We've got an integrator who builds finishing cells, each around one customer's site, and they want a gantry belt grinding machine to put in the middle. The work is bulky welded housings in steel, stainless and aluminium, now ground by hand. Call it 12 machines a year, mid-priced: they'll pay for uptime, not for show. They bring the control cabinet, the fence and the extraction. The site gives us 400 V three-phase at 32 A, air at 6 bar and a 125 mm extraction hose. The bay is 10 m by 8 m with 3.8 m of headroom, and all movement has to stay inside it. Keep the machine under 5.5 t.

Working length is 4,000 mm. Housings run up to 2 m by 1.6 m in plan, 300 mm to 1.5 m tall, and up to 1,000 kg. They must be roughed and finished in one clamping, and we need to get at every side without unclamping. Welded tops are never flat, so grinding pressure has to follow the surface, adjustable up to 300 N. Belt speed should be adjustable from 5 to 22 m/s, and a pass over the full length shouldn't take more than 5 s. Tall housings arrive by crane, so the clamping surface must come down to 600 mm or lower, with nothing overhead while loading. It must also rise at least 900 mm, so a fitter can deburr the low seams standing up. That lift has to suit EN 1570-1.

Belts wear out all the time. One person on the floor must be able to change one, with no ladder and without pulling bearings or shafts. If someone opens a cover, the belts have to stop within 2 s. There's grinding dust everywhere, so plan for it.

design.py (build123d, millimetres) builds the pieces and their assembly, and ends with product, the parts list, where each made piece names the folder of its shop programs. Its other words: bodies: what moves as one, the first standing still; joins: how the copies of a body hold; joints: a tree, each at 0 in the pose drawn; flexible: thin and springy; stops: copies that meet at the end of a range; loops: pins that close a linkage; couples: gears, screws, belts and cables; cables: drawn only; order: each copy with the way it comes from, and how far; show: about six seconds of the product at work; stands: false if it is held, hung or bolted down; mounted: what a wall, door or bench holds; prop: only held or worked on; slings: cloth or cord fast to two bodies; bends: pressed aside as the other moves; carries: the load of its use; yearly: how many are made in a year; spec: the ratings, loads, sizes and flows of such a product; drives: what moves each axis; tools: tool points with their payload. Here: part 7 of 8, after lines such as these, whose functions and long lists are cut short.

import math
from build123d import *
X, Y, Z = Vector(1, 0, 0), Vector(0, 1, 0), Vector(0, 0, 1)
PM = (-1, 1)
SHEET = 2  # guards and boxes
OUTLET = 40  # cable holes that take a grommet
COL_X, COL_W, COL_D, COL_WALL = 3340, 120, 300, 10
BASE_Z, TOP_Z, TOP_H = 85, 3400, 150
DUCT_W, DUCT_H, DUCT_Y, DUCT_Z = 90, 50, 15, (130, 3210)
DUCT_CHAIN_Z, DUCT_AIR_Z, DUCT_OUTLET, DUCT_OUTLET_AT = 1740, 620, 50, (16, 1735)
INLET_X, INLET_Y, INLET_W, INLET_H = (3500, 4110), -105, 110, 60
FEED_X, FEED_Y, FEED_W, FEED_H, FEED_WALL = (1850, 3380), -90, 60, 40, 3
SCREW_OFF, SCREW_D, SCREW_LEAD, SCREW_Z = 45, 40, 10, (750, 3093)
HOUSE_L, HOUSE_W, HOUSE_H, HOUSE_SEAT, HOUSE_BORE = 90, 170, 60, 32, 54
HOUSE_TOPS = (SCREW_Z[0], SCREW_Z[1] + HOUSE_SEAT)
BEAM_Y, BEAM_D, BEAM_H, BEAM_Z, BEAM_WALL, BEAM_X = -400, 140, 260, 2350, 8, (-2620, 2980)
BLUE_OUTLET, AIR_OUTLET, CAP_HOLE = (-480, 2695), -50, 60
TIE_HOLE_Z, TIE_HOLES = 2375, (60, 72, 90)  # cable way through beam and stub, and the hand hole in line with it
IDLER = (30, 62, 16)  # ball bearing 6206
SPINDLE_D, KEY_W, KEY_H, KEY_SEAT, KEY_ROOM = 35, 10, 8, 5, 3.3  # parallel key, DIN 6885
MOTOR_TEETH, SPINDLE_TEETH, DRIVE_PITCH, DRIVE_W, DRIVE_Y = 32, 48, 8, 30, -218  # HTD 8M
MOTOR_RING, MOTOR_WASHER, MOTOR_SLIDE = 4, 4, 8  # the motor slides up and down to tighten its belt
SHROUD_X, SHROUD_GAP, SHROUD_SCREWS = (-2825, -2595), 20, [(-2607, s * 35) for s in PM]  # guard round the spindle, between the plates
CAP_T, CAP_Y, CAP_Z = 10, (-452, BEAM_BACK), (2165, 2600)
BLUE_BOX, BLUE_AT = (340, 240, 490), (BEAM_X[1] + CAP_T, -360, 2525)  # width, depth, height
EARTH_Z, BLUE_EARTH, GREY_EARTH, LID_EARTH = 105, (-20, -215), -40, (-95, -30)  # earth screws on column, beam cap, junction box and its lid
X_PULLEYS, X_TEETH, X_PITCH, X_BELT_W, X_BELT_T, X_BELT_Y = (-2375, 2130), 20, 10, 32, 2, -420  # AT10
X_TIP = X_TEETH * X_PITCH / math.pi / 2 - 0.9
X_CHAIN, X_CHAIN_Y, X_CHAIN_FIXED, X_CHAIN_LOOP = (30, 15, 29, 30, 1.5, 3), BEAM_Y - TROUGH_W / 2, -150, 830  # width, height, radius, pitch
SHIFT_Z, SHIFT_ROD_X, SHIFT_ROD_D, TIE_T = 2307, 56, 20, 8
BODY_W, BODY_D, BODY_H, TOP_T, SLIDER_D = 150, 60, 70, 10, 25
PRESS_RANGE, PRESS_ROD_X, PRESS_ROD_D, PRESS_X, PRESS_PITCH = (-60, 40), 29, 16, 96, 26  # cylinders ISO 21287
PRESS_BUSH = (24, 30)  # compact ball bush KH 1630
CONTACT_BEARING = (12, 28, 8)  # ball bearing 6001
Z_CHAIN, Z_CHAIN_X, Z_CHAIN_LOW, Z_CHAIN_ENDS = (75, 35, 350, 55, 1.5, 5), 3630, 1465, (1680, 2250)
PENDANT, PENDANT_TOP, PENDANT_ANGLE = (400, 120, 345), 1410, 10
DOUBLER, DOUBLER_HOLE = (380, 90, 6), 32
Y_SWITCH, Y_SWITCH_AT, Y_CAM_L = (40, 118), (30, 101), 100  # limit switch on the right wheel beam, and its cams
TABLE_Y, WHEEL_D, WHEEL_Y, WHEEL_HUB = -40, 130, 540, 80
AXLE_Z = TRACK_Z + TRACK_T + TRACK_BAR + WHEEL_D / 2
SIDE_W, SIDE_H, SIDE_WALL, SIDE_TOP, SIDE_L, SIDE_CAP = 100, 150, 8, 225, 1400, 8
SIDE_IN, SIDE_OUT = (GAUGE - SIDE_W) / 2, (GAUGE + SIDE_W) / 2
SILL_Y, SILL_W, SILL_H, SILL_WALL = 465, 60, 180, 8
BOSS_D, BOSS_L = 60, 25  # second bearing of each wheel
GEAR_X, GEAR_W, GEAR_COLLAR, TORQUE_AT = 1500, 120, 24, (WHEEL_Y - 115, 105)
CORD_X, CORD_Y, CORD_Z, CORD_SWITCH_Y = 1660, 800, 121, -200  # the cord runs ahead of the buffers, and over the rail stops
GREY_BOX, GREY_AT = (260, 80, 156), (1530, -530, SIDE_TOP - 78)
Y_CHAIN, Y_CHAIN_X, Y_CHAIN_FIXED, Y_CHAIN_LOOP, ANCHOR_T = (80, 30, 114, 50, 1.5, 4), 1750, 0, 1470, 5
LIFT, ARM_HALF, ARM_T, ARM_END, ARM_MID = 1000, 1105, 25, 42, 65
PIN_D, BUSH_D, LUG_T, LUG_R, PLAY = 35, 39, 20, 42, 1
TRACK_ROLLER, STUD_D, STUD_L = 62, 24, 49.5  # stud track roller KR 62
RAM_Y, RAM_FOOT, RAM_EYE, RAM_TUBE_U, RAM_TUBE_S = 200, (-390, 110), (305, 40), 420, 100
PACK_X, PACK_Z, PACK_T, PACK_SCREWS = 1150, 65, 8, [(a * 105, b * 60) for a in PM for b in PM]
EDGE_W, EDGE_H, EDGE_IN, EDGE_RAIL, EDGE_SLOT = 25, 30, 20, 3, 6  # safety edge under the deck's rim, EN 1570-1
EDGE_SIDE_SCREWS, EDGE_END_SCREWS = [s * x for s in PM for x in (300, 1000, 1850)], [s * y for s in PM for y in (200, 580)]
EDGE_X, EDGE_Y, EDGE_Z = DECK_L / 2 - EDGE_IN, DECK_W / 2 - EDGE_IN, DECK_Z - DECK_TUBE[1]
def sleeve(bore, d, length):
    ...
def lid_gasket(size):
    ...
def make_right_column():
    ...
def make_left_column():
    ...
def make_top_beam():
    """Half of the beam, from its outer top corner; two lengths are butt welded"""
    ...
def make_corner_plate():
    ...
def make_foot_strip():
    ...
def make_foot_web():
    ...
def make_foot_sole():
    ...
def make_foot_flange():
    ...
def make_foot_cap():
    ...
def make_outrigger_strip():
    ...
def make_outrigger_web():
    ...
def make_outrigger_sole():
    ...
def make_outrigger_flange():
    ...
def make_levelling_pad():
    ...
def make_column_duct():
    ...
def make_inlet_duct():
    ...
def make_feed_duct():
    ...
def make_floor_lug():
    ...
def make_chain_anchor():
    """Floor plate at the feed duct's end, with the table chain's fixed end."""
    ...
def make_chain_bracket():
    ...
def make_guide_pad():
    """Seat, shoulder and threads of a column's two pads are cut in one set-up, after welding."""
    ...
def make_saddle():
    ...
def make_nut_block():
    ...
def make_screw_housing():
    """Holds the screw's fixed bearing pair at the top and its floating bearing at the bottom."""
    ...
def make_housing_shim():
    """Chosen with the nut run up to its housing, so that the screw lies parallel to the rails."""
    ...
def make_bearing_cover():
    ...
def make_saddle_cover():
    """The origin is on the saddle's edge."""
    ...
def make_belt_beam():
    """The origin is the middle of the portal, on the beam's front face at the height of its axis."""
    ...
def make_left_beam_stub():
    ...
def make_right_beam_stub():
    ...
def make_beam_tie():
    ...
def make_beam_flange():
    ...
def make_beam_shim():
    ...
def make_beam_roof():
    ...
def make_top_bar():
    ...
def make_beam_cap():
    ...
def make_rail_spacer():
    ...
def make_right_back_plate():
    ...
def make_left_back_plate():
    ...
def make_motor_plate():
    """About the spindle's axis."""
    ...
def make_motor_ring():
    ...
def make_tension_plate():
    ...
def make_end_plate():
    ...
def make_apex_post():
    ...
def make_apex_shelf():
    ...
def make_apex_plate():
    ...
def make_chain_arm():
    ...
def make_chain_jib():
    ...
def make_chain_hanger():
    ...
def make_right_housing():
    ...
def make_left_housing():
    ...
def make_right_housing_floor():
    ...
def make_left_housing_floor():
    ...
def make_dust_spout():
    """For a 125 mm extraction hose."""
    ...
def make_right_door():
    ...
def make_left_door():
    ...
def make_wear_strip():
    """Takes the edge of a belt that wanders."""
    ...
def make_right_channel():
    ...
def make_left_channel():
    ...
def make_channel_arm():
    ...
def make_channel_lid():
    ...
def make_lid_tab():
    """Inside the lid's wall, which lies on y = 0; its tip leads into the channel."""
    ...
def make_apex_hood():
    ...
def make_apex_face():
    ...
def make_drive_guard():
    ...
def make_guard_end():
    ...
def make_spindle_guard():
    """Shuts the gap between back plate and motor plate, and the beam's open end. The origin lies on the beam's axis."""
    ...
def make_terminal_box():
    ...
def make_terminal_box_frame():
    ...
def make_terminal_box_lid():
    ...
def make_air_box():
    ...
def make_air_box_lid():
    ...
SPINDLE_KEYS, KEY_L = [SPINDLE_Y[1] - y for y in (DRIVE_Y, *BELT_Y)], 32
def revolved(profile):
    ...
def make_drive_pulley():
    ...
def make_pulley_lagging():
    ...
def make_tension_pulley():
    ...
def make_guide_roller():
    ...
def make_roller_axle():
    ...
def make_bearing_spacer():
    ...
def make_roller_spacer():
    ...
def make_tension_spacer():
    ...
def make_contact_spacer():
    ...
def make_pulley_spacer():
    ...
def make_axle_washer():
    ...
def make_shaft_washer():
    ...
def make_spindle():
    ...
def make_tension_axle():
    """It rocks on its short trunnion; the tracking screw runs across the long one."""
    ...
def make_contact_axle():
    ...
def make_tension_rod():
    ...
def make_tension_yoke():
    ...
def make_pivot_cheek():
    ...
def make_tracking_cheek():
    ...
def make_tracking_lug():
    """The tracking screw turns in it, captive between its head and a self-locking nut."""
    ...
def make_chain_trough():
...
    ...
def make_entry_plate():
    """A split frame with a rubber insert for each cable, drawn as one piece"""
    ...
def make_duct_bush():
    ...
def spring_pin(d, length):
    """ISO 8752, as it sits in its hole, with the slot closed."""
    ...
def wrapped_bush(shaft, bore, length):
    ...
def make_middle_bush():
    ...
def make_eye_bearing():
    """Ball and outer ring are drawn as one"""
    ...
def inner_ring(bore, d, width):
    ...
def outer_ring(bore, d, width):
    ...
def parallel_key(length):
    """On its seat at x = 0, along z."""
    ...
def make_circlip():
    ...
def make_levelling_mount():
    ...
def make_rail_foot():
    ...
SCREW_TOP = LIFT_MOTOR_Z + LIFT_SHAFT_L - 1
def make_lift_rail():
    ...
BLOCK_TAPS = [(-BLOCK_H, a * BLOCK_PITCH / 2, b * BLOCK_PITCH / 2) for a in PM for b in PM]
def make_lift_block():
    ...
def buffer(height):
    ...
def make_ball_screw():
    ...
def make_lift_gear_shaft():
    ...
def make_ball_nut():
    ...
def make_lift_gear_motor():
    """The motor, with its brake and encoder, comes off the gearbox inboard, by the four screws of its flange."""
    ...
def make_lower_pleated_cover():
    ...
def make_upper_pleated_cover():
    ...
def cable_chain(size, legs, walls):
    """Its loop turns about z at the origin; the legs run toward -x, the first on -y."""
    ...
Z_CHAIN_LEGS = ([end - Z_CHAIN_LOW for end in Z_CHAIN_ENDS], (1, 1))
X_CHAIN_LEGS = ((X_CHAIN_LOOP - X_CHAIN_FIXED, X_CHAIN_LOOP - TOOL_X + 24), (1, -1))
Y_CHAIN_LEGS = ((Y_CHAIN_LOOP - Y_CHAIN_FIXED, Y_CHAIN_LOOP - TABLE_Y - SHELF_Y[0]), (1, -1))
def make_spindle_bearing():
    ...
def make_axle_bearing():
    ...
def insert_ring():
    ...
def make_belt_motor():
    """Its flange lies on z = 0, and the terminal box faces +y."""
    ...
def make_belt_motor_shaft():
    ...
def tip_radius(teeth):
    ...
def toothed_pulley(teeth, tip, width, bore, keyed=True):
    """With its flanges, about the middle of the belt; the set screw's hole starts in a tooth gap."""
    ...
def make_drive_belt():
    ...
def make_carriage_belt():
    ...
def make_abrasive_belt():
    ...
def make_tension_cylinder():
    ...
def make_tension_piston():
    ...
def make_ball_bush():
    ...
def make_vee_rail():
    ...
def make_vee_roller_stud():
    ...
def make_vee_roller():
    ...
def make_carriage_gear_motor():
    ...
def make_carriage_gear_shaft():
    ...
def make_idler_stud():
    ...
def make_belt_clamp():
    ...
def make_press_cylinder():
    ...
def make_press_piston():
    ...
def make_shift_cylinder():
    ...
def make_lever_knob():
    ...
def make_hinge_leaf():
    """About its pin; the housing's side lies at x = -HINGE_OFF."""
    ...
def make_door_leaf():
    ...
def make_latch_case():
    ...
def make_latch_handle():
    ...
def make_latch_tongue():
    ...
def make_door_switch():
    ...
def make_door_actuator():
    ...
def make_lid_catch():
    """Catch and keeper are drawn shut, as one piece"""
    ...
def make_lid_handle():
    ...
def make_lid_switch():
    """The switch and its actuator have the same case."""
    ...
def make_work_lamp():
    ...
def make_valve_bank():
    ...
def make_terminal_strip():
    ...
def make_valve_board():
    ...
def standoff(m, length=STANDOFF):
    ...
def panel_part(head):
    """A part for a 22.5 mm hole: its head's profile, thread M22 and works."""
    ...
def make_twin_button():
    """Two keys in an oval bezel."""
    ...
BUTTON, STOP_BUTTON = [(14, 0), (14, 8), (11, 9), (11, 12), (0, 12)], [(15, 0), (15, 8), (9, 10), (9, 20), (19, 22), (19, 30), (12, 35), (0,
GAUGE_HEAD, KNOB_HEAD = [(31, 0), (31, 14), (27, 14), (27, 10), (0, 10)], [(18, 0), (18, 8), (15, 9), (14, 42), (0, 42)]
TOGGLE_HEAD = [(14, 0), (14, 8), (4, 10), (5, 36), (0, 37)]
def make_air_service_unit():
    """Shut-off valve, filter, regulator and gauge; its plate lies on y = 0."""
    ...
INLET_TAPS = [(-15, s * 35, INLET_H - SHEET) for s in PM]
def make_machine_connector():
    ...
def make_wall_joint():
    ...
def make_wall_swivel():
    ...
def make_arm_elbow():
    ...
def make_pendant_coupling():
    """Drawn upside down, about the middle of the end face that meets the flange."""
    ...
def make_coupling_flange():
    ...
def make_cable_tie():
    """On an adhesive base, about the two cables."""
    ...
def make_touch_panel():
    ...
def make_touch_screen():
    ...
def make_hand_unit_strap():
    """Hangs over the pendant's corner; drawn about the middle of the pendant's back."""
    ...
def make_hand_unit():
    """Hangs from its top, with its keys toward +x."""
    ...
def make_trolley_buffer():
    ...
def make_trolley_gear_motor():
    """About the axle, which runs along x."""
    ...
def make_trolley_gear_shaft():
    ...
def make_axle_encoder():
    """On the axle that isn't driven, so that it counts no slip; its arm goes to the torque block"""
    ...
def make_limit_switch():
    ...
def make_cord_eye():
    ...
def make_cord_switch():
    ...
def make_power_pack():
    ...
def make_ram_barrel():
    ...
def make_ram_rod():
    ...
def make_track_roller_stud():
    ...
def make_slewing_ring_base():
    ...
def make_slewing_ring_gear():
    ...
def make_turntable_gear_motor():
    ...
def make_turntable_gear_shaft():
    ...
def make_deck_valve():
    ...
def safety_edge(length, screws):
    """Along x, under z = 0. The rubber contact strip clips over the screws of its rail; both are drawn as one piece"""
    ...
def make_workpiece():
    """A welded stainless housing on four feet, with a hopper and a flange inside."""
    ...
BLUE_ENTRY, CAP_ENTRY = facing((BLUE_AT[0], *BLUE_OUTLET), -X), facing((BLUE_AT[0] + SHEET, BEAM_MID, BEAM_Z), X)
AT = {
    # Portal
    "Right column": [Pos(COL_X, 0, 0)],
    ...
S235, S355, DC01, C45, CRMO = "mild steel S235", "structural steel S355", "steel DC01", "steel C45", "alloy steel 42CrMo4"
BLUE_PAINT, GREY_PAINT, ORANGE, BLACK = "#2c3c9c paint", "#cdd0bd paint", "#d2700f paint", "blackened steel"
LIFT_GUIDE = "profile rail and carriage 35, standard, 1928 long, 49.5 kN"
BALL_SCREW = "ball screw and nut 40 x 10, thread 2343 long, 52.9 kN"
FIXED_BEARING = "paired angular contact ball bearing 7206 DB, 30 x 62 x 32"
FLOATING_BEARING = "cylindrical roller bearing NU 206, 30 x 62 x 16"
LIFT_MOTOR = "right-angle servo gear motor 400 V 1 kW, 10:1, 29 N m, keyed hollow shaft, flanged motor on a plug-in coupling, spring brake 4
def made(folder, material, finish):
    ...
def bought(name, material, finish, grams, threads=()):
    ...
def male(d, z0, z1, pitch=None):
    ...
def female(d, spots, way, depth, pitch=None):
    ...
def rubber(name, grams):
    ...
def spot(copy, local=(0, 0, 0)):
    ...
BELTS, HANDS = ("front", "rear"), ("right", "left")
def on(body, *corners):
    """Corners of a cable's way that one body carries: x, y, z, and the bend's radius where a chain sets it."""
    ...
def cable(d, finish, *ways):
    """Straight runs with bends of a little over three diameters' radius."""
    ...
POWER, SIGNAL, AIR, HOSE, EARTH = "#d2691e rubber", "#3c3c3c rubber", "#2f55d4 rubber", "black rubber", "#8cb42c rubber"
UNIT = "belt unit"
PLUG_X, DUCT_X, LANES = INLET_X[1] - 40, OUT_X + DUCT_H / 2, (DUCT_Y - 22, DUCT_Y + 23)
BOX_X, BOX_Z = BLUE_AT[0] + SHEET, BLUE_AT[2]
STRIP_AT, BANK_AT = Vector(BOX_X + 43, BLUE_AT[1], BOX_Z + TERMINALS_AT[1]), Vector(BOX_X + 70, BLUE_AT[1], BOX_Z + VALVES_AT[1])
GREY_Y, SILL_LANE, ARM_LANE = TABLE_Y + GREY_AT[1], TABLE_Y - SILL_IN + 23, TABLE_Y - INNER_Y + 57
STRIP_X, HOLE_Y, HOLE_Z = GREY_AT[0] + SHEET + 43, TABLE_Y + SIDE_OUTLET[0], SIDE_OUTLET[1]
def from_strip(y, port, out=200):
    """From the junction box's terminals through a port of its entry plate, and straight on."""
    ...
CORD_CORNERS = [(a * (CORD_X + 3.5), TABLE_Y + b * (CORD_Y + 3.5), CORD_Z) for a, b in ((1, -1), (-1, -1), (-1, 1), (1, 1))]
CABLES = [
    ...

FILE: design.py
    cable(4, SIGNAL, from_strip(38, 6), on("trolley", (SIDE_OUT + 70, TABLE_Y + CORD_SWITCH_Y - 40, 125), (SIDE_OUT + 20, TABLE_Y - 30, 140), (SIDE_OUT + 20, TABLE_Y + Y_SWITCH_AT[0] - Y_SWITCH[0] / 2, 140))),
    cable(5, SIGNAL, from_strip(42, 0, 180), on("trolley", (GEAR_X + 12, GREY_Y + 180, 102), (GEAR_X + 12, TABLE_Y - SILL_Y - 25, 190), (GEAR_X + 12, TABLE_Y - SILL_Y - 25, SIDE_TOP + 3),
                                               (-GEAR_X - 20, TABLE_Y - SILL_Y - 25, SIDE_TOP + 3), (-GEAR_X - 20, TABLE_Y - WHEEL_Y, SIDE_TOP - 20), (-GEAR_X - 20, TABLE_Y - WHEEL_Y, AXLE_Z + 45))),
    cable(4, "#c02418 rubber", on("trolley", (CORD_X, TABLE_Y + CORD_SWITCH_Y - 45, CORD_Z), *CORD_CORNERS, (CORD_X, TABLE_Y + CORD_SWITCH_Y + 45, CORD_Z))),
    *[cable(14, HOSE, on("trolley", (PACK_X - 70, TABLE_Y + s * 20, PACK_Z + 20), (RAM_FOOT[0] + 110, TABLE_Y + s * 20, PACK_Z + 20)),
            on(f"{side} ram", spot(f"Ram barrel-{k}", (0, -s * 130, 100)), spot(f"Ram barrel-{k}", (0, -s * 47.5, 100)))) for k, s, side in zip((1, 2), PM, BELTS)],
    # protective earth: floor ducts, portal, belt beam, trolley and the junction box's lid
    cable(5, EARTH, on("frame", (PLUG_X, INLET_Y, 44), spot("Earth screw-5", (60, 0, -16)), spot("Earth screw-5", (3, 0, -9)))),
    cable(5, EARTH, on("frame", (PLUG_X, INLET_Y + 10, 44), (DUCT_X + 20, INLET_Y + 10, 44), (DUCT_X + 20, DUCT_Y, EARTH_Z), spot("Earth screw-1", (0, 0, 3)))),
    cable(5, EARTH, on("frame", (PLUG_X, INLET_Y - 10, 44), (INLET_X[0] - 40, INLET_Y - 10, 44), (FEED_X[1], FEED_Y, FEED_H + 4), spot("Earth screw-6", (5, 0, 3)))),
    cable(4, EARTH, on(UNIT, tuple(STRIP_AT - Y * 20), (BOX_X + 70, STRIP_AT.Y - 20, STRIP_AT.Z), spot("Earth screw-2", (0, 0, 70)), spot("Earth screw-2", (0, 0, 3)))),
    cable(4, EARTH, on("trolley", (STRIP_X, GREY_Y - 48, GREY_AT[2] + 10), (STRIP_X + 16, GREY_Y - 48, GREY_AT[2] + 10), spot("Earth screw-3", (0, 0, 30)), spot("Earth screw-3", (0, 0, 3)))),
    cable(4, EARTH, on("trolley", (STRIP_X, GREY_Y - 56, GREY_AT[2] - 10), (STRIP_X + 16, GREY_Y - 56, GREY_AT[2] - 10), spot("Earth screw-4", (0, 0, -40)), spot("Earth screw-4", (0, 0, -10)))),
]

if __name__ == "__main__":
    assembly = Compound(children=[
        AT["Right column"][0] * make_right_column(),  # Right column-1
        AT["Left column"][0] * make_left_column(),  # Left column-1
        *[place * piece for piece in [make_guide_pad()] for place in AT["Guide pad"]],  # Guide pad
        *[place * piece for piece in [make_top_beam()] for place in AT["Top beam"]],  # Top beam
        *[place * piece for piece in [grommet(COL_WALL, OUTLET)] for place in AT["Top beam grommet"]],  # Top beam grommet
        *[place * piece for piece in [make_corner_plate()] for place in AT["Corner plate"]],  # Corner plate
        *[place * piece for piece in [cap_screw(10, 25)] for place in AT["Corner screw"]],  # Corner screw
        *[place * piece for piece in [make_foot_web()] for place in AT["Foot web"]],  # Foot web
        *[place * piece for piece in [make_foot_strip()] for place in AT["Foot strip"]],  # Foot strip
        *[place * piece for piece in [make_foot_sole()] for place in AT["Foot sole"]],  # Foot sole
        *[place * piece for piece in [make_foot_flange()] for place in AT["Foot flange"]],  # Foot flange
        *[place * piece for piece in [make_foot_cap()] for place in AT["Foot cap"]],  # Foot cap
        *[place * piece for piece in [make_outrigger_web()] for place in AT["Outrigger web"]],  # Outrigger web
        *[place * piece for piece in [make_outrigger_strip()] for place in AT["Outrigger strip"]],  # Outrigger strip
        *[place * piece for piece in [make_outrigger_sole()] for place in AT["Outrigger sole"]],  # Outrigger sole
        *[place * piece for piece in [make_outrigger_flange()] for place in AT["Outrigger flange"]],  # Outrigger flange
        *[place * piece for piece in [make_levelling_pad()] for place in AT["Levelling pad"]],  # Levelling pad
        *[place * piece for piece in [make_levelling_mount()] for place in AT["Levelling mount"]],  # Levelling mount
        *[place * piece for piece in [nut(16)] for place in AT["Levelling nut"]],  # Levelling nut
        *[place * piece for piece in [cap_screw(10, 25)] for place in AT["Foot screw"]],  # Foot screw
        AT["Column duct"][0] * make_column_duct(),  # Column duct-1
        AT["Duct grommet"][0] * grommet(SHEET, DUCT_OUTLET),  # Duct grommet-1
        *[place * piece for piece in [button_screw(6, 12)] for place in AT["Duct screw"]],  # Duct screw
        AT["Inlet duct"][0] * make_inlet_duct(),  # Inlet duct-1
        AT["Machine connector"][0] * make_machine_connector(),  # Machine connector-1
        *[place * piece for piece in [button_screw(5, 10)] for place in AT["Connector screw"]],  # Connector screw
        AT["Feed duct"][0] * make_feed_duct(),  # Feed duct-1
        *[place * piece for piece in [make_duct_bush()] for place in AT["Duct bush"]],  # Duct bush
        *[place * piece for piece in [make_floor_lug()] for place in AT["Floor lug"]],  # Floor lug
        AT["Chain anchor"][0] * make_chain_anchor(),  # Chain anchor-1
        AT["Chain bracket"][0] * make_chain_bracket(),  # Chain bracket-1
        *[place * piece for piece in [cap_screw(8, 16)] for place in AT["Bracket screw"]],  # Bracket screw
        AT["Air service unit"][0] * make_air_service_unit(),  # Air service unit-1
        *[place * piece for piece in [cap_screw(6, 16)] for place in AT["Service unit screw"]],  # Service unit screw
        *[place * piece for piece in [make_lift_rail()] for place in AT["Lift rail"]],  # Lift rail
        *[place * piece for piece in [make_lift_block()] for place in AT["Lift block"]],  # Lift block
        *[place * piece for piece in [cap_screw(8, 30)] for place in AT["Lift rail screw"]],  # Lift rail screw
        *[place * piece for piece in [buffer(40)] for place in AT["Lift buffer"]],  # Lift buffer
        *[place * piece for piece in [cap_screw(8, 45)] for place in AT["Lift buffer screw"]],  # Lift buffer screw
        *[place * piece for piece in [make_ball_screw()] for place in AT["Ball screw"]],  # Ball screw
        *[place * piece for piece in [make_ball_nut()] for place in AT["Ball nut"]],  # Ball nut
        *[place * piece for piece in [make_nut_block()] for place in AT["Nut block"]],  # Nut block
        *[place * piece for piece in [cap_screw(8, 30)] for place in AT["Ball nut screw"]],  # Ball nut screw
        *[place * piece for piece in [make_screw_housing()] for place in AT["Screw housing"]],  # Screw housing
        *[place * piece for piece in [make_housing_shim()] for place in AT["Housing shim"]],  # Housing shim
        *[place * piece for piece in [cap_screw(10, 100)] for place in AT["Housing bolt"]],  # Housing bolt
        *[place * piece for piece in [outer_ring(*IDLER[:2], HOUSE_SEAT)] for place in AT["Fixed bearing outer ring"]],  # Fixed bearing outer ring
        *[place * piece for piece in [inner_ring(*IDLER[:2], HOUSE_SEAT)] for place in AT["Fixed bearing inner ring"]],  # Fixed bearing inner ring
        *[place * piece for piece in [outer_ring(*IDLER)] for place in AT["Floating bearing outer ring"]],  # Floating bearing outer ring
        *[place * piece for piece in [inner_ring(*IDLER)] for place in AT["Floating bearing inner ring"]],  # Floating bearing inner ring
        *[place * piece for piece in [revolved([(15, 0), (18.5, 0), (22.5, 2), (22.5, 9), (15, 9)])] for place in AT["Bearing lock nut"]],  # Bearing lock nut
        *[place * piece for piece in [make_bearing_cover()] for place in AT["Bearing cover"]],  # Bearing cover
        *[place * piece for piece in [make_lift_gear_motor()] for place in AT["Lift gear motor"]],  # Lift gear motor
        *[place * piece for piece in [make_lift_gear_shaft()] for place in AT["Lift gear shaft"]],  # Lift gear shaft
        *[place * piece for piece in [cap_screw(8, 45)] for place in AT["Lift motor screw"]],  # Lift motor screw
        *[place * piece for piece in [make_saddle()] for place in AT["Saddle"]],  # Saddle
        *[place * piece for piece in [cap_screw(8, 30)] for place in AT["Block screw"]],  # Block screw
        *[place * piece for piece in [sunk_screw(10, 35)] for place in AT["Nut block screw"]],  # Nut block screw
        *[place * piece for piece in [make_saddle_cover()] for place in AT["Saddle cover"]],  # Saddle cover
        *[place * piece for piece in [button_screw(5, 10)] for place in AT["Saddle cover screw"]],  # Saddle cover screw
        *[place * piece for piece in [make_lower_pleated_cover()] for place in AT["Lower pleated cover"]],  # Lower pleated cover
        *[place * piece for piece in [make_upper_pleated_cover()] for place in AT["Upper pleated cover"]],  # Upper pleated cover
        *[place * piece for piece in [button_screw(5, 10)] for place in AT["Pleat screw"]],  # Pleat screw
        *[place * piece for piece in [button_screw(5, 10)] for place in AT["Saddle pleat screw"]],  # Saddle pleat screw
        AT["Belt beam"][0] * make_belt_beam(),  # Belt beam-1
        *[place * piece for piece in [grommet(BEAM_WALL, OUTLET)] for place in AT["Beam grommet"]],  # Beam grommet
        *[place * piece for piece in [make_beam_tie()] for place in AT["Beam tie"]],  # Beam tie
        AT["Right beam stub"][0] * make_right_beam_stub(),  # Right beam stub-1
        AT["Left beam stub"][0] * make_left_beam_stub(),  # Left beam stub-1
        *[place * piece for piece in [make_beam_flange()] for place in AT["Beam flange"]],  # Beam flange
        *[place * piece for piece in [make_beam_shim()] for place in AT["Beam shim"]],  # Beam shim
        *[place * piece for piece in [cap_screw(12, 40)] for place in AT["Beam screw"]],  # Beam screw
        AT["Beam roof"][0] * make_beam_roof(),  # Beam roof-1
        AT["Top bar"][0] * make_top_bar(),  # Top bar-1
        AT["Beam cap"][0] * make_beam_cap(),  # Beam cap-1
        AT["Rail spacer"][0] * make_rail_spacer(),  # Rail spacer-1
        AT["Right back plate"][0] * make_right_back_plate(),  # Right back plate-1
        AT["Left back plate"][0] * make_left_back_plate(),  # Left back plate-1
        AT["Motor plate"][0] * make_motor_plate(),  # Motor plate-1
        AT["Tension plate"][0] * make_tension_plate(),  # Tension plate-1
        AT["End plate"][0] * make_end_plate(),  # End plate-1
        AT["Apex post"][0] * make_apex_post(),  # Apex post-1
        AT["Apex shelf"][0] * make_apex_shelf(),  # Apex shelf-1
        AT["Apex plate"][0] * make_apex_plate(),  # Apex plate-1
        AT["Chain arm"][0] * make_chain_arm(),  # Chain arm-1
        AT["Chain jib"][0] * make_chain_jib(),  # Chain jib-1
        *[place * piece for piece in [grommet(4, OUTLET)] for place in AT["Arm grommet"]],  # Arm grommet
        AT["Tie grommet"][0] * grommet(BEAM_WALL, TIE_HOLES[0]),  # Tie grommet-1
        AT["Stub grommet"][0] * grommet(8, TIE_HOLES[1]),  # Stub grommet-1
        AT["Hand hole plug"][0] * membrane(8, TIE_HOLES[2]),  # Hand hole plug-1
        AT["Chain hanger"][0] * make_chain_hanger(),  # Chain hanger-1
        AT["Lift chain"][0] * cable_chain(Z_CHAIN, *Z_CHAIN_LEGS),  # Lift chain-1
        *[place * piece for piece in [button_screw(5, 10)] for place in AT["Lift chain screw"]],  # Lift chain screw
        *[place * piece for piece in [make_spindle_bearing()] for place in AT["Spindle bearing"]],  # Spindle bearing
        *[place * piece for piece in [insert_ring()] for place in AT["Spindle bearing ring"]],  # Spindle bearing ring
        *[place * piece for piece in [cap_screw(12, 30)] for place in AT["Spindle bearing screw"]],  # Spindle bearing screw
        *[place * piece for piece in [set_screw(6, 6)] for place in AT["Spindle grub screw"]],  # Spindle grub screw
        AT["Spindle"][0] * make_spindle(),  # Spindle-1
        *[place * piece for piece in [parallel_key(KEY_L)] for place in AT["Spindle key"]],  # Spindle key
        AT["Pulley spacer"][0] * make_pulley_spacer(),  # Pulley spacer-1
        *[place * piece for piece in [make_drive_pulley()] for place in AT["Drive pulley"]],  # Drive pulley
        *[place * piece for piece in [make_pulley_lagging()] for place in AT["Pulley lagging"]],  # Pulley lagging
        *[place * piece for piece in [make_shaft_washer()] for place in AT["Shaft washer"]],  # Shaft washer
        *[place * piece for piece in [button_screw(10, 25)] for place in AT["Shaft end screw, thread lock"]],  # Shaft end screw, thread lock
        AT["Belt motor"][0] * make_belt_motor(),  # Belt motor-1
        AT["Belt motor shaft"][0] * make_belt_motor_shaft(),  # Belt motor shaft-1
        AT["Motor ring"][0] * make_motor_ring(),  # Motor ring-1
        *[place * piece for piece in [sleeve(8.4, 23, MOTOR_WASHER)] for place in AT["Motor washer"]],  # Motor washer
        *[place * piece for piece in [hex_screw(8, 35)] for place in AT["Belt motor screw"]],  # Belt motor screw
        AT["Motor pulley"][0] * toothed_pulley(MOTOR_TEETH, tip_radius(MOTOR_TEETH), DRIVE_W + 4, 28),  # Motor pulley-1
        AT["Spindle pulley"][0] * toothed_pulley(SPINDLE_TEETH, tip_radius(SPINDLE_TEETH), DRIVE_W + 4, SPINDLE_D),  # Spindle pulley-1
        AT["Drive belt"][0] * make_drive_belt(),  # Drive belt-1
        AT["Drive guard"][0] * make_drive_guard(),  # Drive guard-1
        *[place * piece for piece in [make_guard_end()] for place in AT["Guard end"]],  # Guard end
        *[place * piece for piece in [button_screw(5, 10)] for place in AT["Guard screw"]],  # Guard screw
        AT["Spindle guard"][0] * make_spindle_guard(),  # Spindle guard-1
        *[place * piece for piece in [standoff(5, SHROUD_GAP)] for place in AT["Guard standoff"]],  # Guard standoff
        *[place * piece for piece in [make_roller_axle()] for place in AT["Roller axle"]],  # Roller axle
        *[place * piece for piece in [cap_screw(16, 40)] for place in AT["Roller axle bolt"]],  # Roller axle bolt
        *[place * piece for piece in [make_guide_roller()] for place in AT["Guide roller"]],  # Guide roller
        *[place * piece for piece in [outer_ring(*IDLER)] for place in AT["Roller bearing outer ring"]],  # Roller bearing outer ring
        *[place * piece for piece in [inner_ring(*IDLER)] for place in AT["Roller bearing inner ring"]],  # Roller bearing inner ring
        *[place * piece for piece in [make_bearing_spacer()] for place in AT["Bearing spacer"]],  # Bearing spacer
        *[place * piece for piece in [make_roller_spacer()] for place in AT["Roller spacer"]],  # Roller spacer
        *[place * piece for piece in [make_axle_washer()] for place in AT["Axle washer"]],  # Axle washer
        *[place * piece for piece in [button_screw(10, 25)] for place in AT["Axle end screw, thread lock"]],  # Axle end screw, thread lock
        *[place * piece for piece in [make_tension_cylinder()] for place in AT["Tension cylinder"]],  # Tension cylinder
        *[place * piece for piece in [make_tension_piston()] for place in AT["Tension piston"]],  # Tension piston
        *[place * piece for piece in [cap_screw(6, 20)] for place in AT["Tension cylinder screw"]],  # Tension cylinder screw
        *[place * piece for piece in [make_ball_bush()] for place in AT["Ball bush"]],  # Ball bush
        *[place * piece for piece in [cap_screw(5, 16)] for place in AT["Ball bush screw"]],  # Ball bush screw
        *[place * piece for piece in [make_tension_rod()] for place in AT["Tension rod"]],  # Tension rod
        *[place * piece for piece in [make_tension_yoke()] for place in AT["Tension yoke"]],  # Tension yoke
        *[place * piece for piece in [make_pivot_cheek()] for place in AT["Pivot cheek"]],  # Pivot cheek
        *[place * piece for piece in [make_tracking_cheek()] for place in AT["Tracking cheek"]],  # Tracking cheek
        *[place * piece for piece in [make_tracking_lug()] for place in AT["Tracking lug"]],  # Tracking lug
        *[place * piece for piece in [cap_screw(6, 50)] for place in AT["Tracking screw"]],  # Tracking screw
        *[place * piece for piece in [nut(6, 6)] for place in AT["Tracking nut"]],  # Tracking nut
        *[place * piece for piece in [cap_screw(8, 30)] for place in AT["Tension rod screw"]],  # Tension rod screw
        *[place * piece for piece in [nut(12, 6)] for place in AT["Piston nut"]],  # Piston nut
        *[place * piece for piece in [make_tension_axle()] for place in AT["Tension axle"]],  # Tension axle
        *[place * piece for piece in [make_tension_pulley()] for place in AT["Tension pulley"]],  # Tension pulley
        *[place * piece for piece in [outer_ring(*IDLER)] for place in AT["Tension bearing outer ring"]],  # Tension bearing outer ring
        *[place * piece for piece in [inner_ring(*IDLER)] for place in AT["Tension bearing inner ring"]],  # Tension bearing inner ring
        *[place * piece for piece in [make_tension_spacer()] for place in AT["Tension spacer"]],  # Tension spacer
        *[place * piece for piece in [make_abrasive_belt()] for place in AT["Abrasive belt"]],  # Abrasive belt
        *[place * piece for piece in [make_weld_nut()] for place in AT["Weld nut"]],  # Weld nut
        AT["Right housing"][0] * make_right_housing(),  # Right housing-1
        AT["Left housing"][0] * make_left_housing(),  # Left housing-1
        AT["Right housing floor"][0] * make_right_housing_floor(),  # Right housing floor-1
        AT["Left housing floor"][0] * make_left_housing_floor(),  # Left housing floor-1
        *[place * piece for piece in [make_dust_spout()] for place in AT["Dust spout"]],  # Dust spout
        *[place * piece for piece in [button_screw(5, 10)] for place in AT["Housing screw"]],  # Housing screw
        AT["Right door"][0] * make_right_door(),  # Right door-1
        AT["Left door"][0] * make_left_door(),  # Left door-1
        *[place * piece for piece in [make_wear_strip()] for place in AT["Wear strip"]],  # Wear strip
        *[place * piece for piece in [button_screw(5, 8)] for place in AT["Wear strip screw"]],  # Wear strip screw
        *[place * piece for piece in [make_hinge_leaf()] for place in AT["Hinge leaf"]],  # Hinge leaf
        *[place * piece for piece in [make_door_leaf()] for place in AT["Door leaf"]],  # Door leaf
        *[place * piece for piece in [button_screw(5, 16)] for place in AT["Hinge screw"]],  # Hinge screw
        *[place * piece for piece in [button_screw(5, 16)] for place in AT["Door screw"]],  # Door screw
        *[place * piece for piece in [make_latch_case()] for place in AT["Latch case"]],  # Latch case
        *[place * piece for piece in [make_latch_handle()] for place in AT["Latch handle"]],  # Latch handle
        *[place * piece for piece in [make_latch_tongue()] for place in AT["Latch tongue"]],  # Latch tongue
        *[place * piece for piece in [sleeve(22, 29, 6)] for place in AT["Latch nut"]],  # Latch nut
        *[place * piece for piece in [make_door_switch()] for place in AT["Door switch"]],  # Door switch
        *[place * piece for piece in [make_door_actuator()] for place in AT["Door actuator"]],  # Door actuator
        *[place * piece for piece in [button_screw(3, 10)] for place in AT["Actuator screw"]],  # Actuator screw
        *[place * piece for piece in [button_screw(5, 16)] for place in AT["Switch screw"]],  # Switch screw
        *[place * piece for piece in [make_channel_arm()] for place in AT["Channel arm"]],  # Channel arm
        AT["Right channel"][0] * make_right_channel(),  # Right channel-1
        AT["Left channel"][0] * make_left_channel(),  # Left channel-1
        *[place * piece for piece in [button_screw(5, 25)] for place in AT["Channel screw"]],  # Channel screw
        *[place * piece for piece in [make_channel_lid()] for place in AT["Channel lid"]],  # Channel lid
        *[place * piece for piece in [make_lid_tab()] for place in AT["Lid tab"]],  # Lid tab
        *[place * piece for piece in [make_lid_handle()] for place in AT["Lid handle"]],  # Lid handle
        *[place * piece for piece in [make_lid_switch()] for place in AT["Lid switch"]],  # Lid switch
        *[place * piece for piece in [make_lid_switch()] for place in AT["Lid actuator"]],  # Lid actuator
        *[place * piece for piece in [make_lid_catch()] for place in AT["Lid catch"]],  # Lid catch
        *[place * piece for piece in [button_screw(5, 10)] for place in AT["Catch screw"]],  # Catch screw
        AT["Work lamp"][0] * make_work_lamp(),  # Work lamp-1
        *[place * piece for piece in [button_screw(5, 12)] for place in AT["Lamp screw"]],  # Lamp screw
        AT["Apex hood"][0] * make_apex_hood(),  # Apex hood-1
        AT["Apex face"][0] * make_apex_face(),  # Apex face-1
        *[place * piece for piece in [button_screw(5, 16)] for place in AT["Hood screw"]],  # Hood screw
        AT["Terminal box"][0] * make_terminal_box(),  # Terminal box-1
        AT["Terminal box frame"][0] * make_terminal_box_frame(),  # Terminal box frame-1
        AT["Terminal box lid"][0] * make_terminal_box_lid(),  # Terminal box lid-1
        AT["Terminal box gasket"][0] * lid_gasket(BLUE_BOX),  # Terminal box gasket-1
        *[place * piece for piece in [button_screw(6, 12)] for place in AT["Terminal box screw"]],  # Terminal box screw
        AT["Valve bank"][0] * make_valve_bank(),  # Valve bank-1
        *[place * piece for piece in [make_terminal_strip()] for place in AT["Terminal strip"]],  # Terminal strip
        *[place * piece for piece in [button_screw(5, 12)] for place in AT["Valve bank screw"]],  # Valve bank screw
        *[place * piece for piece in [button_screw(5, 10)] for place in AT["Terminal screw"]],  # Terminal screw
        *[place * piece for piece in [standoff(3)] for place in AT["Board standoff"]],  # Board standoff
        *[place * piece for piece in [nut(3)] for place in AT["Standoff nut"]],  # Standoff nut
        AT["Valve board"][0] * make_valve_board(),  # Valve board-1
        *[place * piece for piece in [cap_screw(3, 6)] for place in AT["Board screw"]],  # Board screw
        AT["Air box"][0] * make_air_box(),  # Air box-1
        AT["Air box lid"][0] * make_air_box_lid(),  # Air box lid-1
        AT["Box grommet"][0] * grommet(SHEET, OUTLET),  # Box grommet-1
        AT["Box membrane"][0] * membrane(SHEET, OUTLET, BLUE_ENTRY),  # Box membrane-1
        AT["Cap grommet"][0] * membrane(CAP_T + SHEET, CAP_HOLE, CAP_ENTRY),  # Cap grommet-1
        *[place * piece for piece in [button_screw(5, 10)] for place in AT["Air box screw"]],  # Air box screw
        *[place * piece for piece in [panel_part(GAUGE_HEAD)] for place in AT["Pressure gauge"]],  # Pressure gauge
        *[place * piece for piece in [panel_part(KNOB_HEAD)] for place in AT["Tension regulator"]],  # Tension regulator
        AT["Tension valve"][0] * panel_part(TOGGLE_HEAD),  # Tension valve-1
        *[place * piece for piece in [sleeve(22, 29, 6)] for place in AT["Air part nut"]],  # Air part nut
        *[place * piece for piece in [button_screw(5, 12)] for place in AT["Lid screw"]],  # Lid screw
        AT["Carriage gear motor"][0] * make_carriage_gear_motor(),  # Carriage gear motor-1
        AT["Carriage gear shaft"][0] * make_carriage_gear_shaft(),  # Carriage gear shaft-1
        *[place * piece for piece in [sunk_screw(6, 16)] for place in AT["Carriage motor screw"]],  # Carriage motor screw
        AT["Carriage pulley"][0] * toothed_pulley(X_TEETH, X_TIP, X_BELT_W + 1, 20),  # Carriage pulley-1
        *[place * piece for piece in [set_screw(6, 12)] for place in AT["Pulley grub screw"]],  # Pulley grub screw
        AT["Idler stud"][0] * make_idler_stud(),  # Idler stud-1
        AT["Idler nut"][0] * nut(12),  # Idler nut-1
        AT["Idler pulley"][0] * toothed_pulley(X_TEETH, X_TIP, X_BELT_W + 1, 20, False),  # Idler pulley-1
        AT["Carriage belt"][0] * make_carriage_belt(),  # Carriage belt-1
        AT["Vee rail"][0] * make_vee_rail(),  # Vee rail-1
        *[place * piece for piece in [cap_screw(8, 25)] for place in AT["Vee rail screw"]],  # Vee rail screw
        *[place * piece for piece in [buffer(20)] for place in AT["Carriage buffer"]],  # Carriage buffer
        *[place * piece for piece in [cap_screw(8, 45)] for place in AT["Carriage buffer screw"]],  # Carriage buffer screw
        AT["Chain trough"][0] * make_chain_trough(),  # Chain trough-1
        AT["Chain glide"][0] * make_chain_glide(),  # Chain glide-1
        *[place * piece for piece in [sunk_screw(4, 10)] for place in AT["Trough screw"]],  # Trough screw
        *[place * piece for piece in [make_vee_roller_stud()] for place in AT["Vee roller stud"]],  # Vee roller stud
        *[place * piece for piece in [make_vee_roller()] for place in AT["Vee roller"]],  # Vee roller
        *[place * piece for piece in [nut(10)] for place in AT["Vee roller nut"]],  # Vee roller nut
        AT["Carriage"][0] * make_carriage(),  # Carriage-1
        AT["Belt clamp"][0] * make_belt_clamp(),  # Belt clamp-1
        AT["Clamp spacer"][0] * make_clamp_spacer(),  # Clamp spacer-1
        *[place * piece for piece in [cap_screw(5, 50)] for place in AT["Clamp screw"]],  # Clamp screw
        AT["Chain post"][0] * make_chain_post(),  # Chain post-1
        *[place * piece for piece in [button_screw(5, 12)] for place in AT["Chain post screw"]],  # Chain post screw
        AT["Tool chain"][0] * cable_chain(X_CHAIN, *X_CHAIN_LEGS),  # Tool chain-1
        *[place * piece for piece in [button_screw(3, 5)] for place in AT["Tool chain screw"]],  # Tool chain screw
        *[place * piece for piece in [make_shift_rod()] for place in AT["Shift rod"]],  # Shift rod
        AT["Shift cylinder"][0] * make_shift_cylinder(),  # Shift cylinder-1
        AT["Shift slider"][0] * sleeve(17.1, SLIDER_D - 0.06, BODY_D),  # Shift slider-1
        AT["Slider grub screw"][0] * set_screw(6, 12),  # Slider grub screw-1
        AT["Shift tie"][0] * make_shift_tie(),  # Shift tie-1
        *[place * piece for piece in [button_screw(8, 25)] for place in AT["Shift tie screw"]],  # Shift tie screw
        AT["Shift cylinder nut"][0] * nut(12, 6),  # Shift cylinder nut-1
        AT["Tool body"][0] * make_tool_body(),  # Tool body-1

        *[place * piece for piece in [wrapped_bush(SHIFT_ROD_D, SHIFT_ROD_D + 3, 25)] for place in AT["Shift bush"]],  # Shift bush
        *[place * piece for piece in [wrapped_bush(PRESS_ROD_D, *PRESS_BUSH)] for place in AT["Press bush"]],  # Press bush
        AT["Cylinder plate"][0] * make_cylinder_plate(),  # Cylinder plate-1
        *[place * piece for piece in [sunk_screw(5, 20)] for place in AT["Cylinder plate screw"]],  # Cylinder plate screw
        *[place * piece for piece in [make_press_cylinder()] for place in AT["Press cylinder"]],  # Press cylinder
        *[place * piece for piece in [make_press_piston()] for place in AT["Press piston"]],  # Press piston
        *[place * piece for piece in [make_press_rod()] for place in AT["Press rod"]],  # Press rod
        AT["Tool bridge"][0] * make_tool_bridge(),  # Tool bridge-1
        AT["Hand lever"][0] * make_hand_lever(),  # Hand lever-1
        AT["Lever knob"][0] * make_lever_knob(),  # Lever knob-1
        *[place * piece for piece in [button_screw(8, 25)] for place in AT["Bridge screw"]],  # Bridge screw
        *[place * piece for piece in [button_screw(6, 20)] for place in AT["Piston screw"]],  # Piston screw
        AT["Roller fork"][0] * make_roller_fork(),  # Roller fork-1
        *[place * piece for piece in [button_screw(8, 20)] for place in AT["Fork screw"]],  # Fork screw
        AT["Contact axle"][0] * make_contact_axle(),  # Contact axle-1
        AT["Contact hub"][0] * make_contact_hub(),  # Contact hub-1
        AT["Contact tyre"][0] * make_contact_tyre(),  # Contact tyre-1
        *[place * piece for piece in [outer_ring(*CONTACT_BEARING)] for place in AT["Contact bearing outer ring"]],  # Contact bearing outer ring
        *[place * piece for piece in [inner_ring(*CONTACT_BEARING)] for place in AT["Contact bearing inner ring"]],  # Contact bearing inner ring
        *[place * piece for piece in [make_contact_spacer()] for place in AT["Contact spacer"]],  # Contact spacer
        *[place * piece for piece in [button_screw(6, 16)] for place in AT["Contact axle screw"]],  # Contact axle screw
        AT["Wall joint"][0] * make_wall_joint(),  # Wall joint-1
        AT["Wall swivel"][0] * make_wall_swivel(),  # Wall swivel-1
        *[place * piece for piece in [cap_screw(8, 20)] for place in AT["Wall joint screw"]],  # Wall joint screw
        AT["Swing arm"][0] * make_swing_arm(),  # Swing arm-1
        AT["Arm elbow"][0] * make_arm_elbow(),  # Arm elbow-1
        AT["Drop tube"][0] * make_drop_tube(),  # Drop tube-1
        *[place * piece for piece in [button_screw(5, 12)] for place in AT["Arm screw"]],  # Arm screw
        AT["Pendant coupling"][0] * make_pendant_coupling(),  # Pendant coupling-1
        AT["Coupling flange"][0] * make_coupling_flange(),  # Coupling flange-1
        *[place * piece for piece in [cap_screw(5, 16)] for place in AT["Coupling screw"]],  # Coupling screw
        AT["Pendant case"][0] * make_pendant_case(),  # Pendant case-1
        AT["Pendant frame"][0] * make_pendant_frame(),  # Pendant frame-1
        *[place * piece for piece in [make_pendant_doubler()] for place in AT["Pendant doubler"]],  # Pendant doubler
        AT["Pendant grommet"][0] * grommet(DOUBLER[2], DOUBLER_HOLE),  # Pendant grommet-1
        AT["Pendant front"][0] * make_pendant_front(),  # Pendant front-1
        AT["Pendant gasket"][0] * lid_gasket(PENDANT),  # Pendant gasket-1
        AT["Cable tie"][0] * make_cable_tie(),  # Cable tie-1
        AT["Bow handle"][0] * make_bow_handle(),  # Bow handle-1
        *[place * piece for piece in [cap_screw(6, 20)] for place in AT["Bow screw"]],  # Bow screw
        AT["Touch panel"][0] * make_touch_panel(),  # Touch panel-1
        *[place * piece for piece in [cap_screw(3, 6)] for place in AT["Panel screw"]],  # Panel screw
        AT["Touch screen"][0] * make_touch_screen(),  # Touch screen-1
        *[place * piece for piece in [panel_part(BUTTON)] for place in AT["Push button"]],  # Push button
        *[place * piece for piece in [make_twin_button()] for place in AT["Twin button"]],  # Twin button
        AT["Emergency stop button"][0] * panel_part(STOP_BUTTON),  # Emergency stop button-1
        *[place * piece for piece in [sleeve(22, 29, 6)] for place in AT["Button nut"]],  # Button nut
        AT["Hand unit strap"][0] * make_hand_unit_strap(),  # Hand unit strap-1
        AT["Hand unit"][0] * make_hand_unit(),  # Hand unit-1
        *[place * piece for piece in [make_rail_base()] for place in AT["Rail base"]],  # Rail base
        *[place * piece for piece in [make_rail_bar()] for place in AT["Rail bar"]],  # Rail bar
        *[place * piece for piece in [make_rail_stop()] for place in AT["Rail stop"]],  # Rail stop
        *[place * piece for piece in [make_limit_cam()] for place in AT["Limit cam"]],  # Limit cam
        *[place * piece for piece in [make_rail_foot()] for place in AT["Rail foot"]],  # Rail foot
        *[place * piece for piece in [nut(10)] for place in AT["Rail foot nut"]],  # Rail foot nut
        AT["Right wheel beam"][0] * make_right_wheel_beam(),  # Right wheel beam-1
        AT["Left wheel beam"][0] * make_left_wheel_beam(),  # Left wheel beam-1
        *[place * piece for piece in [make_wheel_beam_cap()] for place in AT["Wheel beam cap"]],  # Wheel beam cap
        *[place * piece for piece in [make_trolley_buffer()] for place in AT["Trolley buffer"]],  # Trolley buffer
        *[place * piece for piece in [make_cross_channel()] for place in AT["Cross channel"]],  # Cross channel
        *[place * piece for piece in [make_sill()] for place in AT["Sill"]],  # Sill
        AT["Pivot tube"][0] * make_pivot_tube(),  # Pivot tube-1
        AT["Thrust tube"][0] * make_thrust_tube(),  # Thrust tube-1
        *[place * piece for piece in [make_keel_plate()] for place in AT["Keel plate"]],  # Keel plate
        *[place * piece for piece in [make_ram_foot_lug()] for place in AT["Ram foot lug"]],  # Ram foot lug
        AT["Pack plate"][0] * make_pack_plate(),  # Pack plate-1
        *[place * piece for piece in [make_deck_rest()] for place in AT["Deck rest"]],  # Deck rest
        *[place * piece for piece in [make_prop_pin()] for place in AT["Prop pin"]],  # Prop pin
        *[place * piece for piece in [make_torque_block()] for place in AT["Torque block"]],  # Torque block
        AT["Cord arm"][0] * make_cord_arm(),  # Cord arm-1
        *[place * piece for piece in [make_cord_bracket()] for place in AT["Cord bracket"]],  # Cord bracket
        *[place * piece for piece in [make_cord_eye()] for place in AT["Cord eye"]],  # Cord eye
        AT["Cord switch"][0] * make_cord_switch(),  # Cord switch-1
        *[place * piece for piece in [cap_screw(6, 50)] for place in AT["Cord switch screw"]],  # Cord switch screw
        AT["Idle axle"][0] * make_idle_axle(),  # Idle axle-1
        AT["Driven axle"][0] * make_driven_axle(),  # Driven axle-1
        *[place * piece for piece in [make_flanged_wheel()] for place in AT["Flanged wheel"]],  # Flanged wheel
        *[place * piece for piece in [make_plain_wheel()] for place in AT["Plain wheel"]],  # Plain wheel
        *[place * piece for piece in [spring_pin(WHEEL_PIN, 60)] for place in AT["Wheel pin"]],  # Wheel pin
        AT["Gear pin"][0] * spring_pin(GEAR_PIN, 50),  # Gear pin-1
        *[place * piece for piece in [make_axle_bearing()] for place in AT["Axle bearing"]],  # Axle bearing
        *[place * piece for piece in [insert_ring()] for place in AT["Axle bearing ring"]],  # Axle bearing ring
        *[place * piece for piece in [cap_screw(14, 35)] for place in AT["Axle bearing screw"]],  # Axle bearing screw
        *[place * piece for piece in [nut(14)] for place in AT["Axle bearing nut"]],  # Axle bearing nut
        *[place * piece for piece in [make_axle_boss()] for place in AT["Axle boss"]],  # Axle boss
        *[place * piece for piece in [wrapped_bush(SPINDLE_D, BUSH_D, BOSS_L)] for place in AT["Axle bush"]],  # Axle bush
        *[place * piece for piece in [set_screw(6, 6)] for place in AT["Axle grub screw"]],  # Axle grub screw
        AT["Trolley gear motor"][0] * make_trolley_gear_motor(),  # Trolley gear motor-1
        AT["Trolley gear shaft"][0] * make_trolley_gear_shaft(),  # Trolley gear shaft-1
        *[place * piece for piece in [cap_screw(12, 30)] for place in AT["Torque screw"]],  # Torque screw
        AT["Axle encoder"][0] * make_axle_encoder(),  # Axle encoder-1
        AT["Encoder hub"][0] * insert_ring(),  # Encoder hub-1
        AT["Limit switch"][0] * make_limit_switch(),  # Limit switch-1
        AT["Chain shelf"][0] * make_chain_shelf(),  # Chain shelf-1
        *[place * piece for piece in [cap_screw(8, 16)] for place in AT["Shelf screw"]],  # Shelf screw
        AT["Junction box"][0] * make_junction_box(),  # Junction box-1
        AT["Junction box frame"][0] * make_junction_box_frame(),  # Junction box frame-1
        AT["Junction box lid"][0] * make_junction_box_lid(),  # Junction box lid-1
        AT["Junction box gasket"][0] * lid_gasket(GREY_BOX),  # Junction box gasket-1
        AT["Entry plate"][0] * make_entry_plate(),  # Entry plate-1
        *[place * piece for piece in [cap_screw(5, 25)] for place in AT["Entry plate screw"]],  # Entry plate screw
        *[place * piece for piece in [button_screw(5, 16)] for place in AT["Junction box screw"]],  # Junction box screw
        *[place * piece for piece in [button_screw(5, 10)] for place in AT["Earth screw"]],  # Earth screw
        *[place * piece for piece in [nut(5)] for place in AT["Earth nut"]],  # Earth nut
        *[place * piece for piece in [grommet(SIDE_WALL, OUTLET)] for place in AT["Wheel beam grommet"]],  # Wheel beam grommet
        AT["Table chain"][0] * cable_chain(Y_CHAIN, *Y_CHAIN_LEGS),  # Table chain-1
        *[place * piece for piece in [button_screw(4, 6)] for place in AT["Table chain screw"]],  # Table chain screw
        AT["Power pack"][0] * make_power_pack(),  # Power pack-1
        *[place * piece for piece in [cap_screw(8, 16)] for place in AT["Pack screw"]],  # Pack screw
        *[place * piece for piece in [make_inner_arm()] for place in AT["Inner arm"]],  # Inner arm
        AT["Ram tube"][0] * make_ram_tube(),  # Ram tube-1
        *[place * piece for piece in [make_ram_eye_lug()] for place in AT["Ram eye lug"]],  # Ram eye lug
        *[place * piece for piece in [make_outer_arm()] for place in AT["Outer arm"]],  # Outer arm
        *[place * piece for piece in [make_arm_brace()] for place in AT["Arm brace"]],  # Arm brace
        *[place * piece for piece in [wrapped_bush(PIN_D, BUSH_D, ARM_T)] for place in AT["Arm bush"]],  # Arm bush
        *[place * piece for piece in [make_middle_bush()] for place in AT["Middle bush"]],  # Middle bush
        *[place * piece for piece in [make_arm_boss()] for place in AT["Arm boss"]],  # Arm boss
        *[place * piece for piece in [set_screw(6, 12)] for place in AT["Boss grub screw"]],  # Boss grub screw
        *[place * piece for piece in [make_track_roller_stud()] for place in AT["Track roller stud"]],  # Track roller stud
        *[place * piece for piece in [nut(STUD_D)] for place in AT["Track roller nut"]],  # Track roller nut
        *[place * piece for piece in [sleeve(30.1, TRACK_ROLLER, 29)] for place in AT["Track roller"]],  # Track roller
        *[place * piece for piece in [make_ram_barrel()] for place in AT["Ram barrel"]],  # Ram barrel
        *[place * piece for piece in [make_ram_rod()] for place in AT["Ram rod"]],  # Ram rod
        *[place * piece for piece in [make_eye_bearing()] for place in AT["Eye bearing"]],  # Eye bearing
        *[place * piece for piece in [make_pivot_pin()] for place in AT["Pivot pin"]],  # Pivot pin
        *[place * piece for piece in [cap_screw(6, 20)] for place in AT["Keeper screw"]],  # Keeper screw
        *[place * piece for piece in [make_middle_pin()] for place in AT["Middle pin"]],  # Middle pin
        *[place * piece for piece in [make_circlip()] for place in AT["Circlip"]],  # Circlip
        *[place * piece for piece in [make_deck_rail()] for place in AT["Deck rail"]],  # Deck rail
        *[place * piece for piece in [make_deck_end()] for place in AT["Deck end"]],  # Deck end
        *[place * piece for piece in [make_deck_joist()] for place in AT["Deck joist"]],  # Deck joist
        *[place * piece for piece in [make_deck_track()] for place in AT["Deck track"]],  # Deck track
        *[place * piece for piece in [make_roller_channel()] for place in AT["Roller channel"]],  # Roller channel
        *[place * piece for piece in [make_deck_lug()] for place in AT["Deck lug"]],  # Deck lug
        AT["Ring plate"][0] * make_ring_plate(),  # Ring plate-1
        *[place * piece for piece in [make_deck_sheet()] for place in AT["Deck sheet"]],  # Deck sheet
        *[place * piece for piece in [make_end_strip()] for place in AT["End strip"]],  # End strip
        *[place * piece for piece in [sunk_screw(6, 20)] for place in AT["End strip screw"]],  # End strip screw
        *[place * piece for piece in [make_bar_spacer()] for place in AT["Bar spacer"]],  # Bar spacer
        *[place * piece for piece in [make_end_bar()] for place in AT["End bar"]],  # End bar
        *[place * piece for piece in [cap_screw(6, 60)] for place in AT["End bar screw"]],  # End bar screw
        *[place * piece for piece in [spring_pin(12, 70)] for place in AT["End pin"]],  # End pin
        AT["Deck valve"][0] * make_deck_valve(),  # Deck valve-1
        *[place * piece for piece in [button_screw(4, 10)] for place in AT["Deck valve screw"]],  # Deck valve screw
        *[place * piece for piece in [safety_edge(2 * EDGE_X + EDGE_W, EDGE_SIDE_SCREWS)] for place in AT["Side safety edge"]],  # Side safety edge
        *[place * piece for piece in [safety_edge(2 * EDGE_Y - EDGE_W - 5, EDGE_END_SCREWS)] for place in AT["End safety edge"]],  # End safety edge
        AT["Slewing ring base"][0] * make_slewing_ring_base(),  # Slewing ring base-1
        AT["Slewing ring gear"][0] * make_slewing_ring_gear(),  # Slewing ring gear-1
        *[place * piece for piece in [cap_screw(12, 60)] for place in AT["Ring screw"]],  # Ring screw
        AT["Turntable gear motor"][0] * make_turntable_gear_motor(),  # Turntable gear motor-1
        AT["Turntable gear shaft"][0] * make_turntable_gear_shaft(),  # Turntable gear shaft-1
        *[place * piece for piece in [sunk_screw(8, 25)] for place in AT["Turntable motor screw"]],  # Turntable motor screw
        AT["Pinion"][0] * make_pinion(),  # Pinion-1
        AT["Platter"][0] * make_platter(),  # Platter-1
        *[place * piece for piece in [sunk_screw(10, 50)] for place in AT["Platter screw"]],  # Platter screw
        AT["Workpiece"][0] * make_workpiece(),  # Workpiece-1
    ])

product = {
    "name": "Portal twin-belt grinding machine",
    "yearly": 12,
    "pieces": {
        "Right column": made("right_column", S235, BLUE_PAINT),
        "Left column": made("left_column", S235, BLUE_PAINT),
        "Guide pad": made("guide_pad", S235, BLUE_PAINT),
        "Top beam": made("top_beam", S235, BLUE_PAINT),
        "Top beam grommet": rubber("grommet for a 40 mm hole, wall 10", 7),
        "Corner plate": made("corner_plate", S235, BLUE_PAINT),
        "Corner screw": {"bought": "ISO4762 M10x25"},
        "Foot web": made("foot_web", S235, BLUE_PAINT),
        "Foot strip": made("foot_strip", S235, BLUE_PAINT),
        "Foot sole": made("foot_sole", S235, BLUE_PAINT),
        "Foot flange": made("foot_flange", S235, BLUE_PAINT),
        "Foot cap": made("foot_cap", S235, BLUE_PAINT),
        "Outrigger web": made("outrigger_web", S235, BLUE_PAINT),
        "Outrigger strip": made("outrigger_strip", S235, BLUE_PAINT),
        "Outrigger sole": made("outrigger_sole", S235, BLUE_PAINT),
        "Outrigger flange": made("outrigger_flange", S235, BLUE_PAINT),
        "Levelling pad": made("levelling_pad", S235, BLUE_PAINT),
        "Levelling mount": bought("machine levelling mount M16 x 85, floor plate 100 x 100", "steel", "dark grey paint", 850, male(16, 40, BASE_Z + 8)),
        "Levelling nut": {"bought": "ISO4032 M16"},
        "Foot screw": {"bought": "ISO4762 M10x25"},
        "Column duct": made("column_duct", S235, "#9a9c98 paint"),
        "Duct grommet": rubber("grommet for a 50 mm hole, wall 2", 5),
        "Duct screw": {"bought": "ISO7380 M6x12"},
        "Inlet duct": made("inlet_duct", S235, "#9a9c98 paint"),
        "Machine connector": bought("heavy-duty modular connector, 400 V 32 A and signals, keyed", "aluminium", "dark grey paint", 700, female(5, INLET_TAPS, -Z, 10)),
        "Connector screw": {"bought": "ISO7380 M5x10"},
        "Feed duct": made("feed_duct", S235, BLUE_PAINT),
        "Duct bush": rubber("cable bush for tube 60 x 40", 12),
        "Floor lug": made("floor_lug", S235, BLUE_PAINT),
        "Chain anchor": made("chain_anchor", S235, BLUE_PAINT),
        "Chain bracket": made("chain_bracket", S235, BLUE_PAINT),
        "Bracket screw": {"bought": "ISO4762 M8x16"},
        "Air service unit": bought("air service unit G1/2: shut-off valve, filter, regulator, gauge, pressure switch", "aluminium", "aluminium", 900),
        "Service unit screw": {"bought": "ISO4762 M6x16"},
        "Lift rail": bought(LIFT_GUIDE, "bearing steel", "ground steel", 12100),
        "Lift block": bought(LIFT_GUIDE, "bearing steel", "ground steel", 1450, female(8, BLOCK_TAPS, X, 12)),
        "Lift rail screw": {"bought": "ISO4762 M8x30"},
        "Lift buffer": bought("polyurethane buffer 40 x 40 x 40 with steel sleeve", "polyurethane", "black plastic", 80),
        "Lift buffer screw": {"bought": "ISO4762 M8x45"},
        "Ball screw": bought(BALL_SCREW, "bearing steel", "bright steel", 22000, male(SCREW_D, *SCREW_Z, SCREW_LEAD) + male(30, HOUSE_TOPS[1], HOUSE_TOPS[1] + 15, 1.5) + female(10, [(0, 0, SCREW_TOP)], -Z, 24)),
        "Ball nut": bought(BALL_SCREW, "bearing steel", "grey steel", 1470, female(SCREW_D, [(0, 0, -14)], Z, 93, SCREW_LEAD)),
        "Nut block": made("nut_block", C45, BLACK),
        "Ball nut screw": {"bought": "ISO4762 M8x30"},
        "Screw housing": made("screw_housing", C45, BLACK),
        "Housing shim": made("housing_shim", S235, "zinc steel"),
        "Housing bolt": {"bought": "ISO4762 M10x100"},
        "Fixed bearing outer ring": bought(FIXED_BEARING, "bearing steel", "bright steel", 280),
        "Fixed bearing inner ring": bought(FIXED_BEARING, "bearing steel", "bright steel", 120),
        "Floating bearing outer ring": bought(FLOATING_BEARING, "bearing steel", "bright steel", 140),
        "Floating bearing inner ring": bought(FLOATING_BEARING, "bearing steel", "bright steel", 60),
        "Bearing lock nut": bought("shaft lock nut M30 x 1.5, 45 x 9, with locking insert", "steel", "blackened steel", 50, female(30, [(0, 0, 0)], Z, 9, 1.5)),
        "Bearing cover": made("bearing_cover", S235, BLACK),
        "Lift gear motor": bought(LIFT_MOTOR, "aluminium", "black paint", 11000),
        "Lift gear shaft": bought(LIFT_MOTOR, "steel", "steel", 700),
        "Lift motor screw": {"bought": "ISO4762 M8x45"},
        "Saddle": made("saddle", S235, BLUE_PAINT),
        "Block screw": {"bought": "ISO4762 M8x30"},
        "Nut block screw": {"bought": "ISO10642 M10x35"},
        "Saddle cover": made("saddle_cover", DC01, GREY_PAINT),
        "Saddle cover screw": {"bought": "ISO7380 M5x10"},
        "Lower pleated cover": bought("pleated way cover 250 x 130 with end frames, 650 to 2200 long", "fabric", "black rubber", 2500) | {"flexible": True},
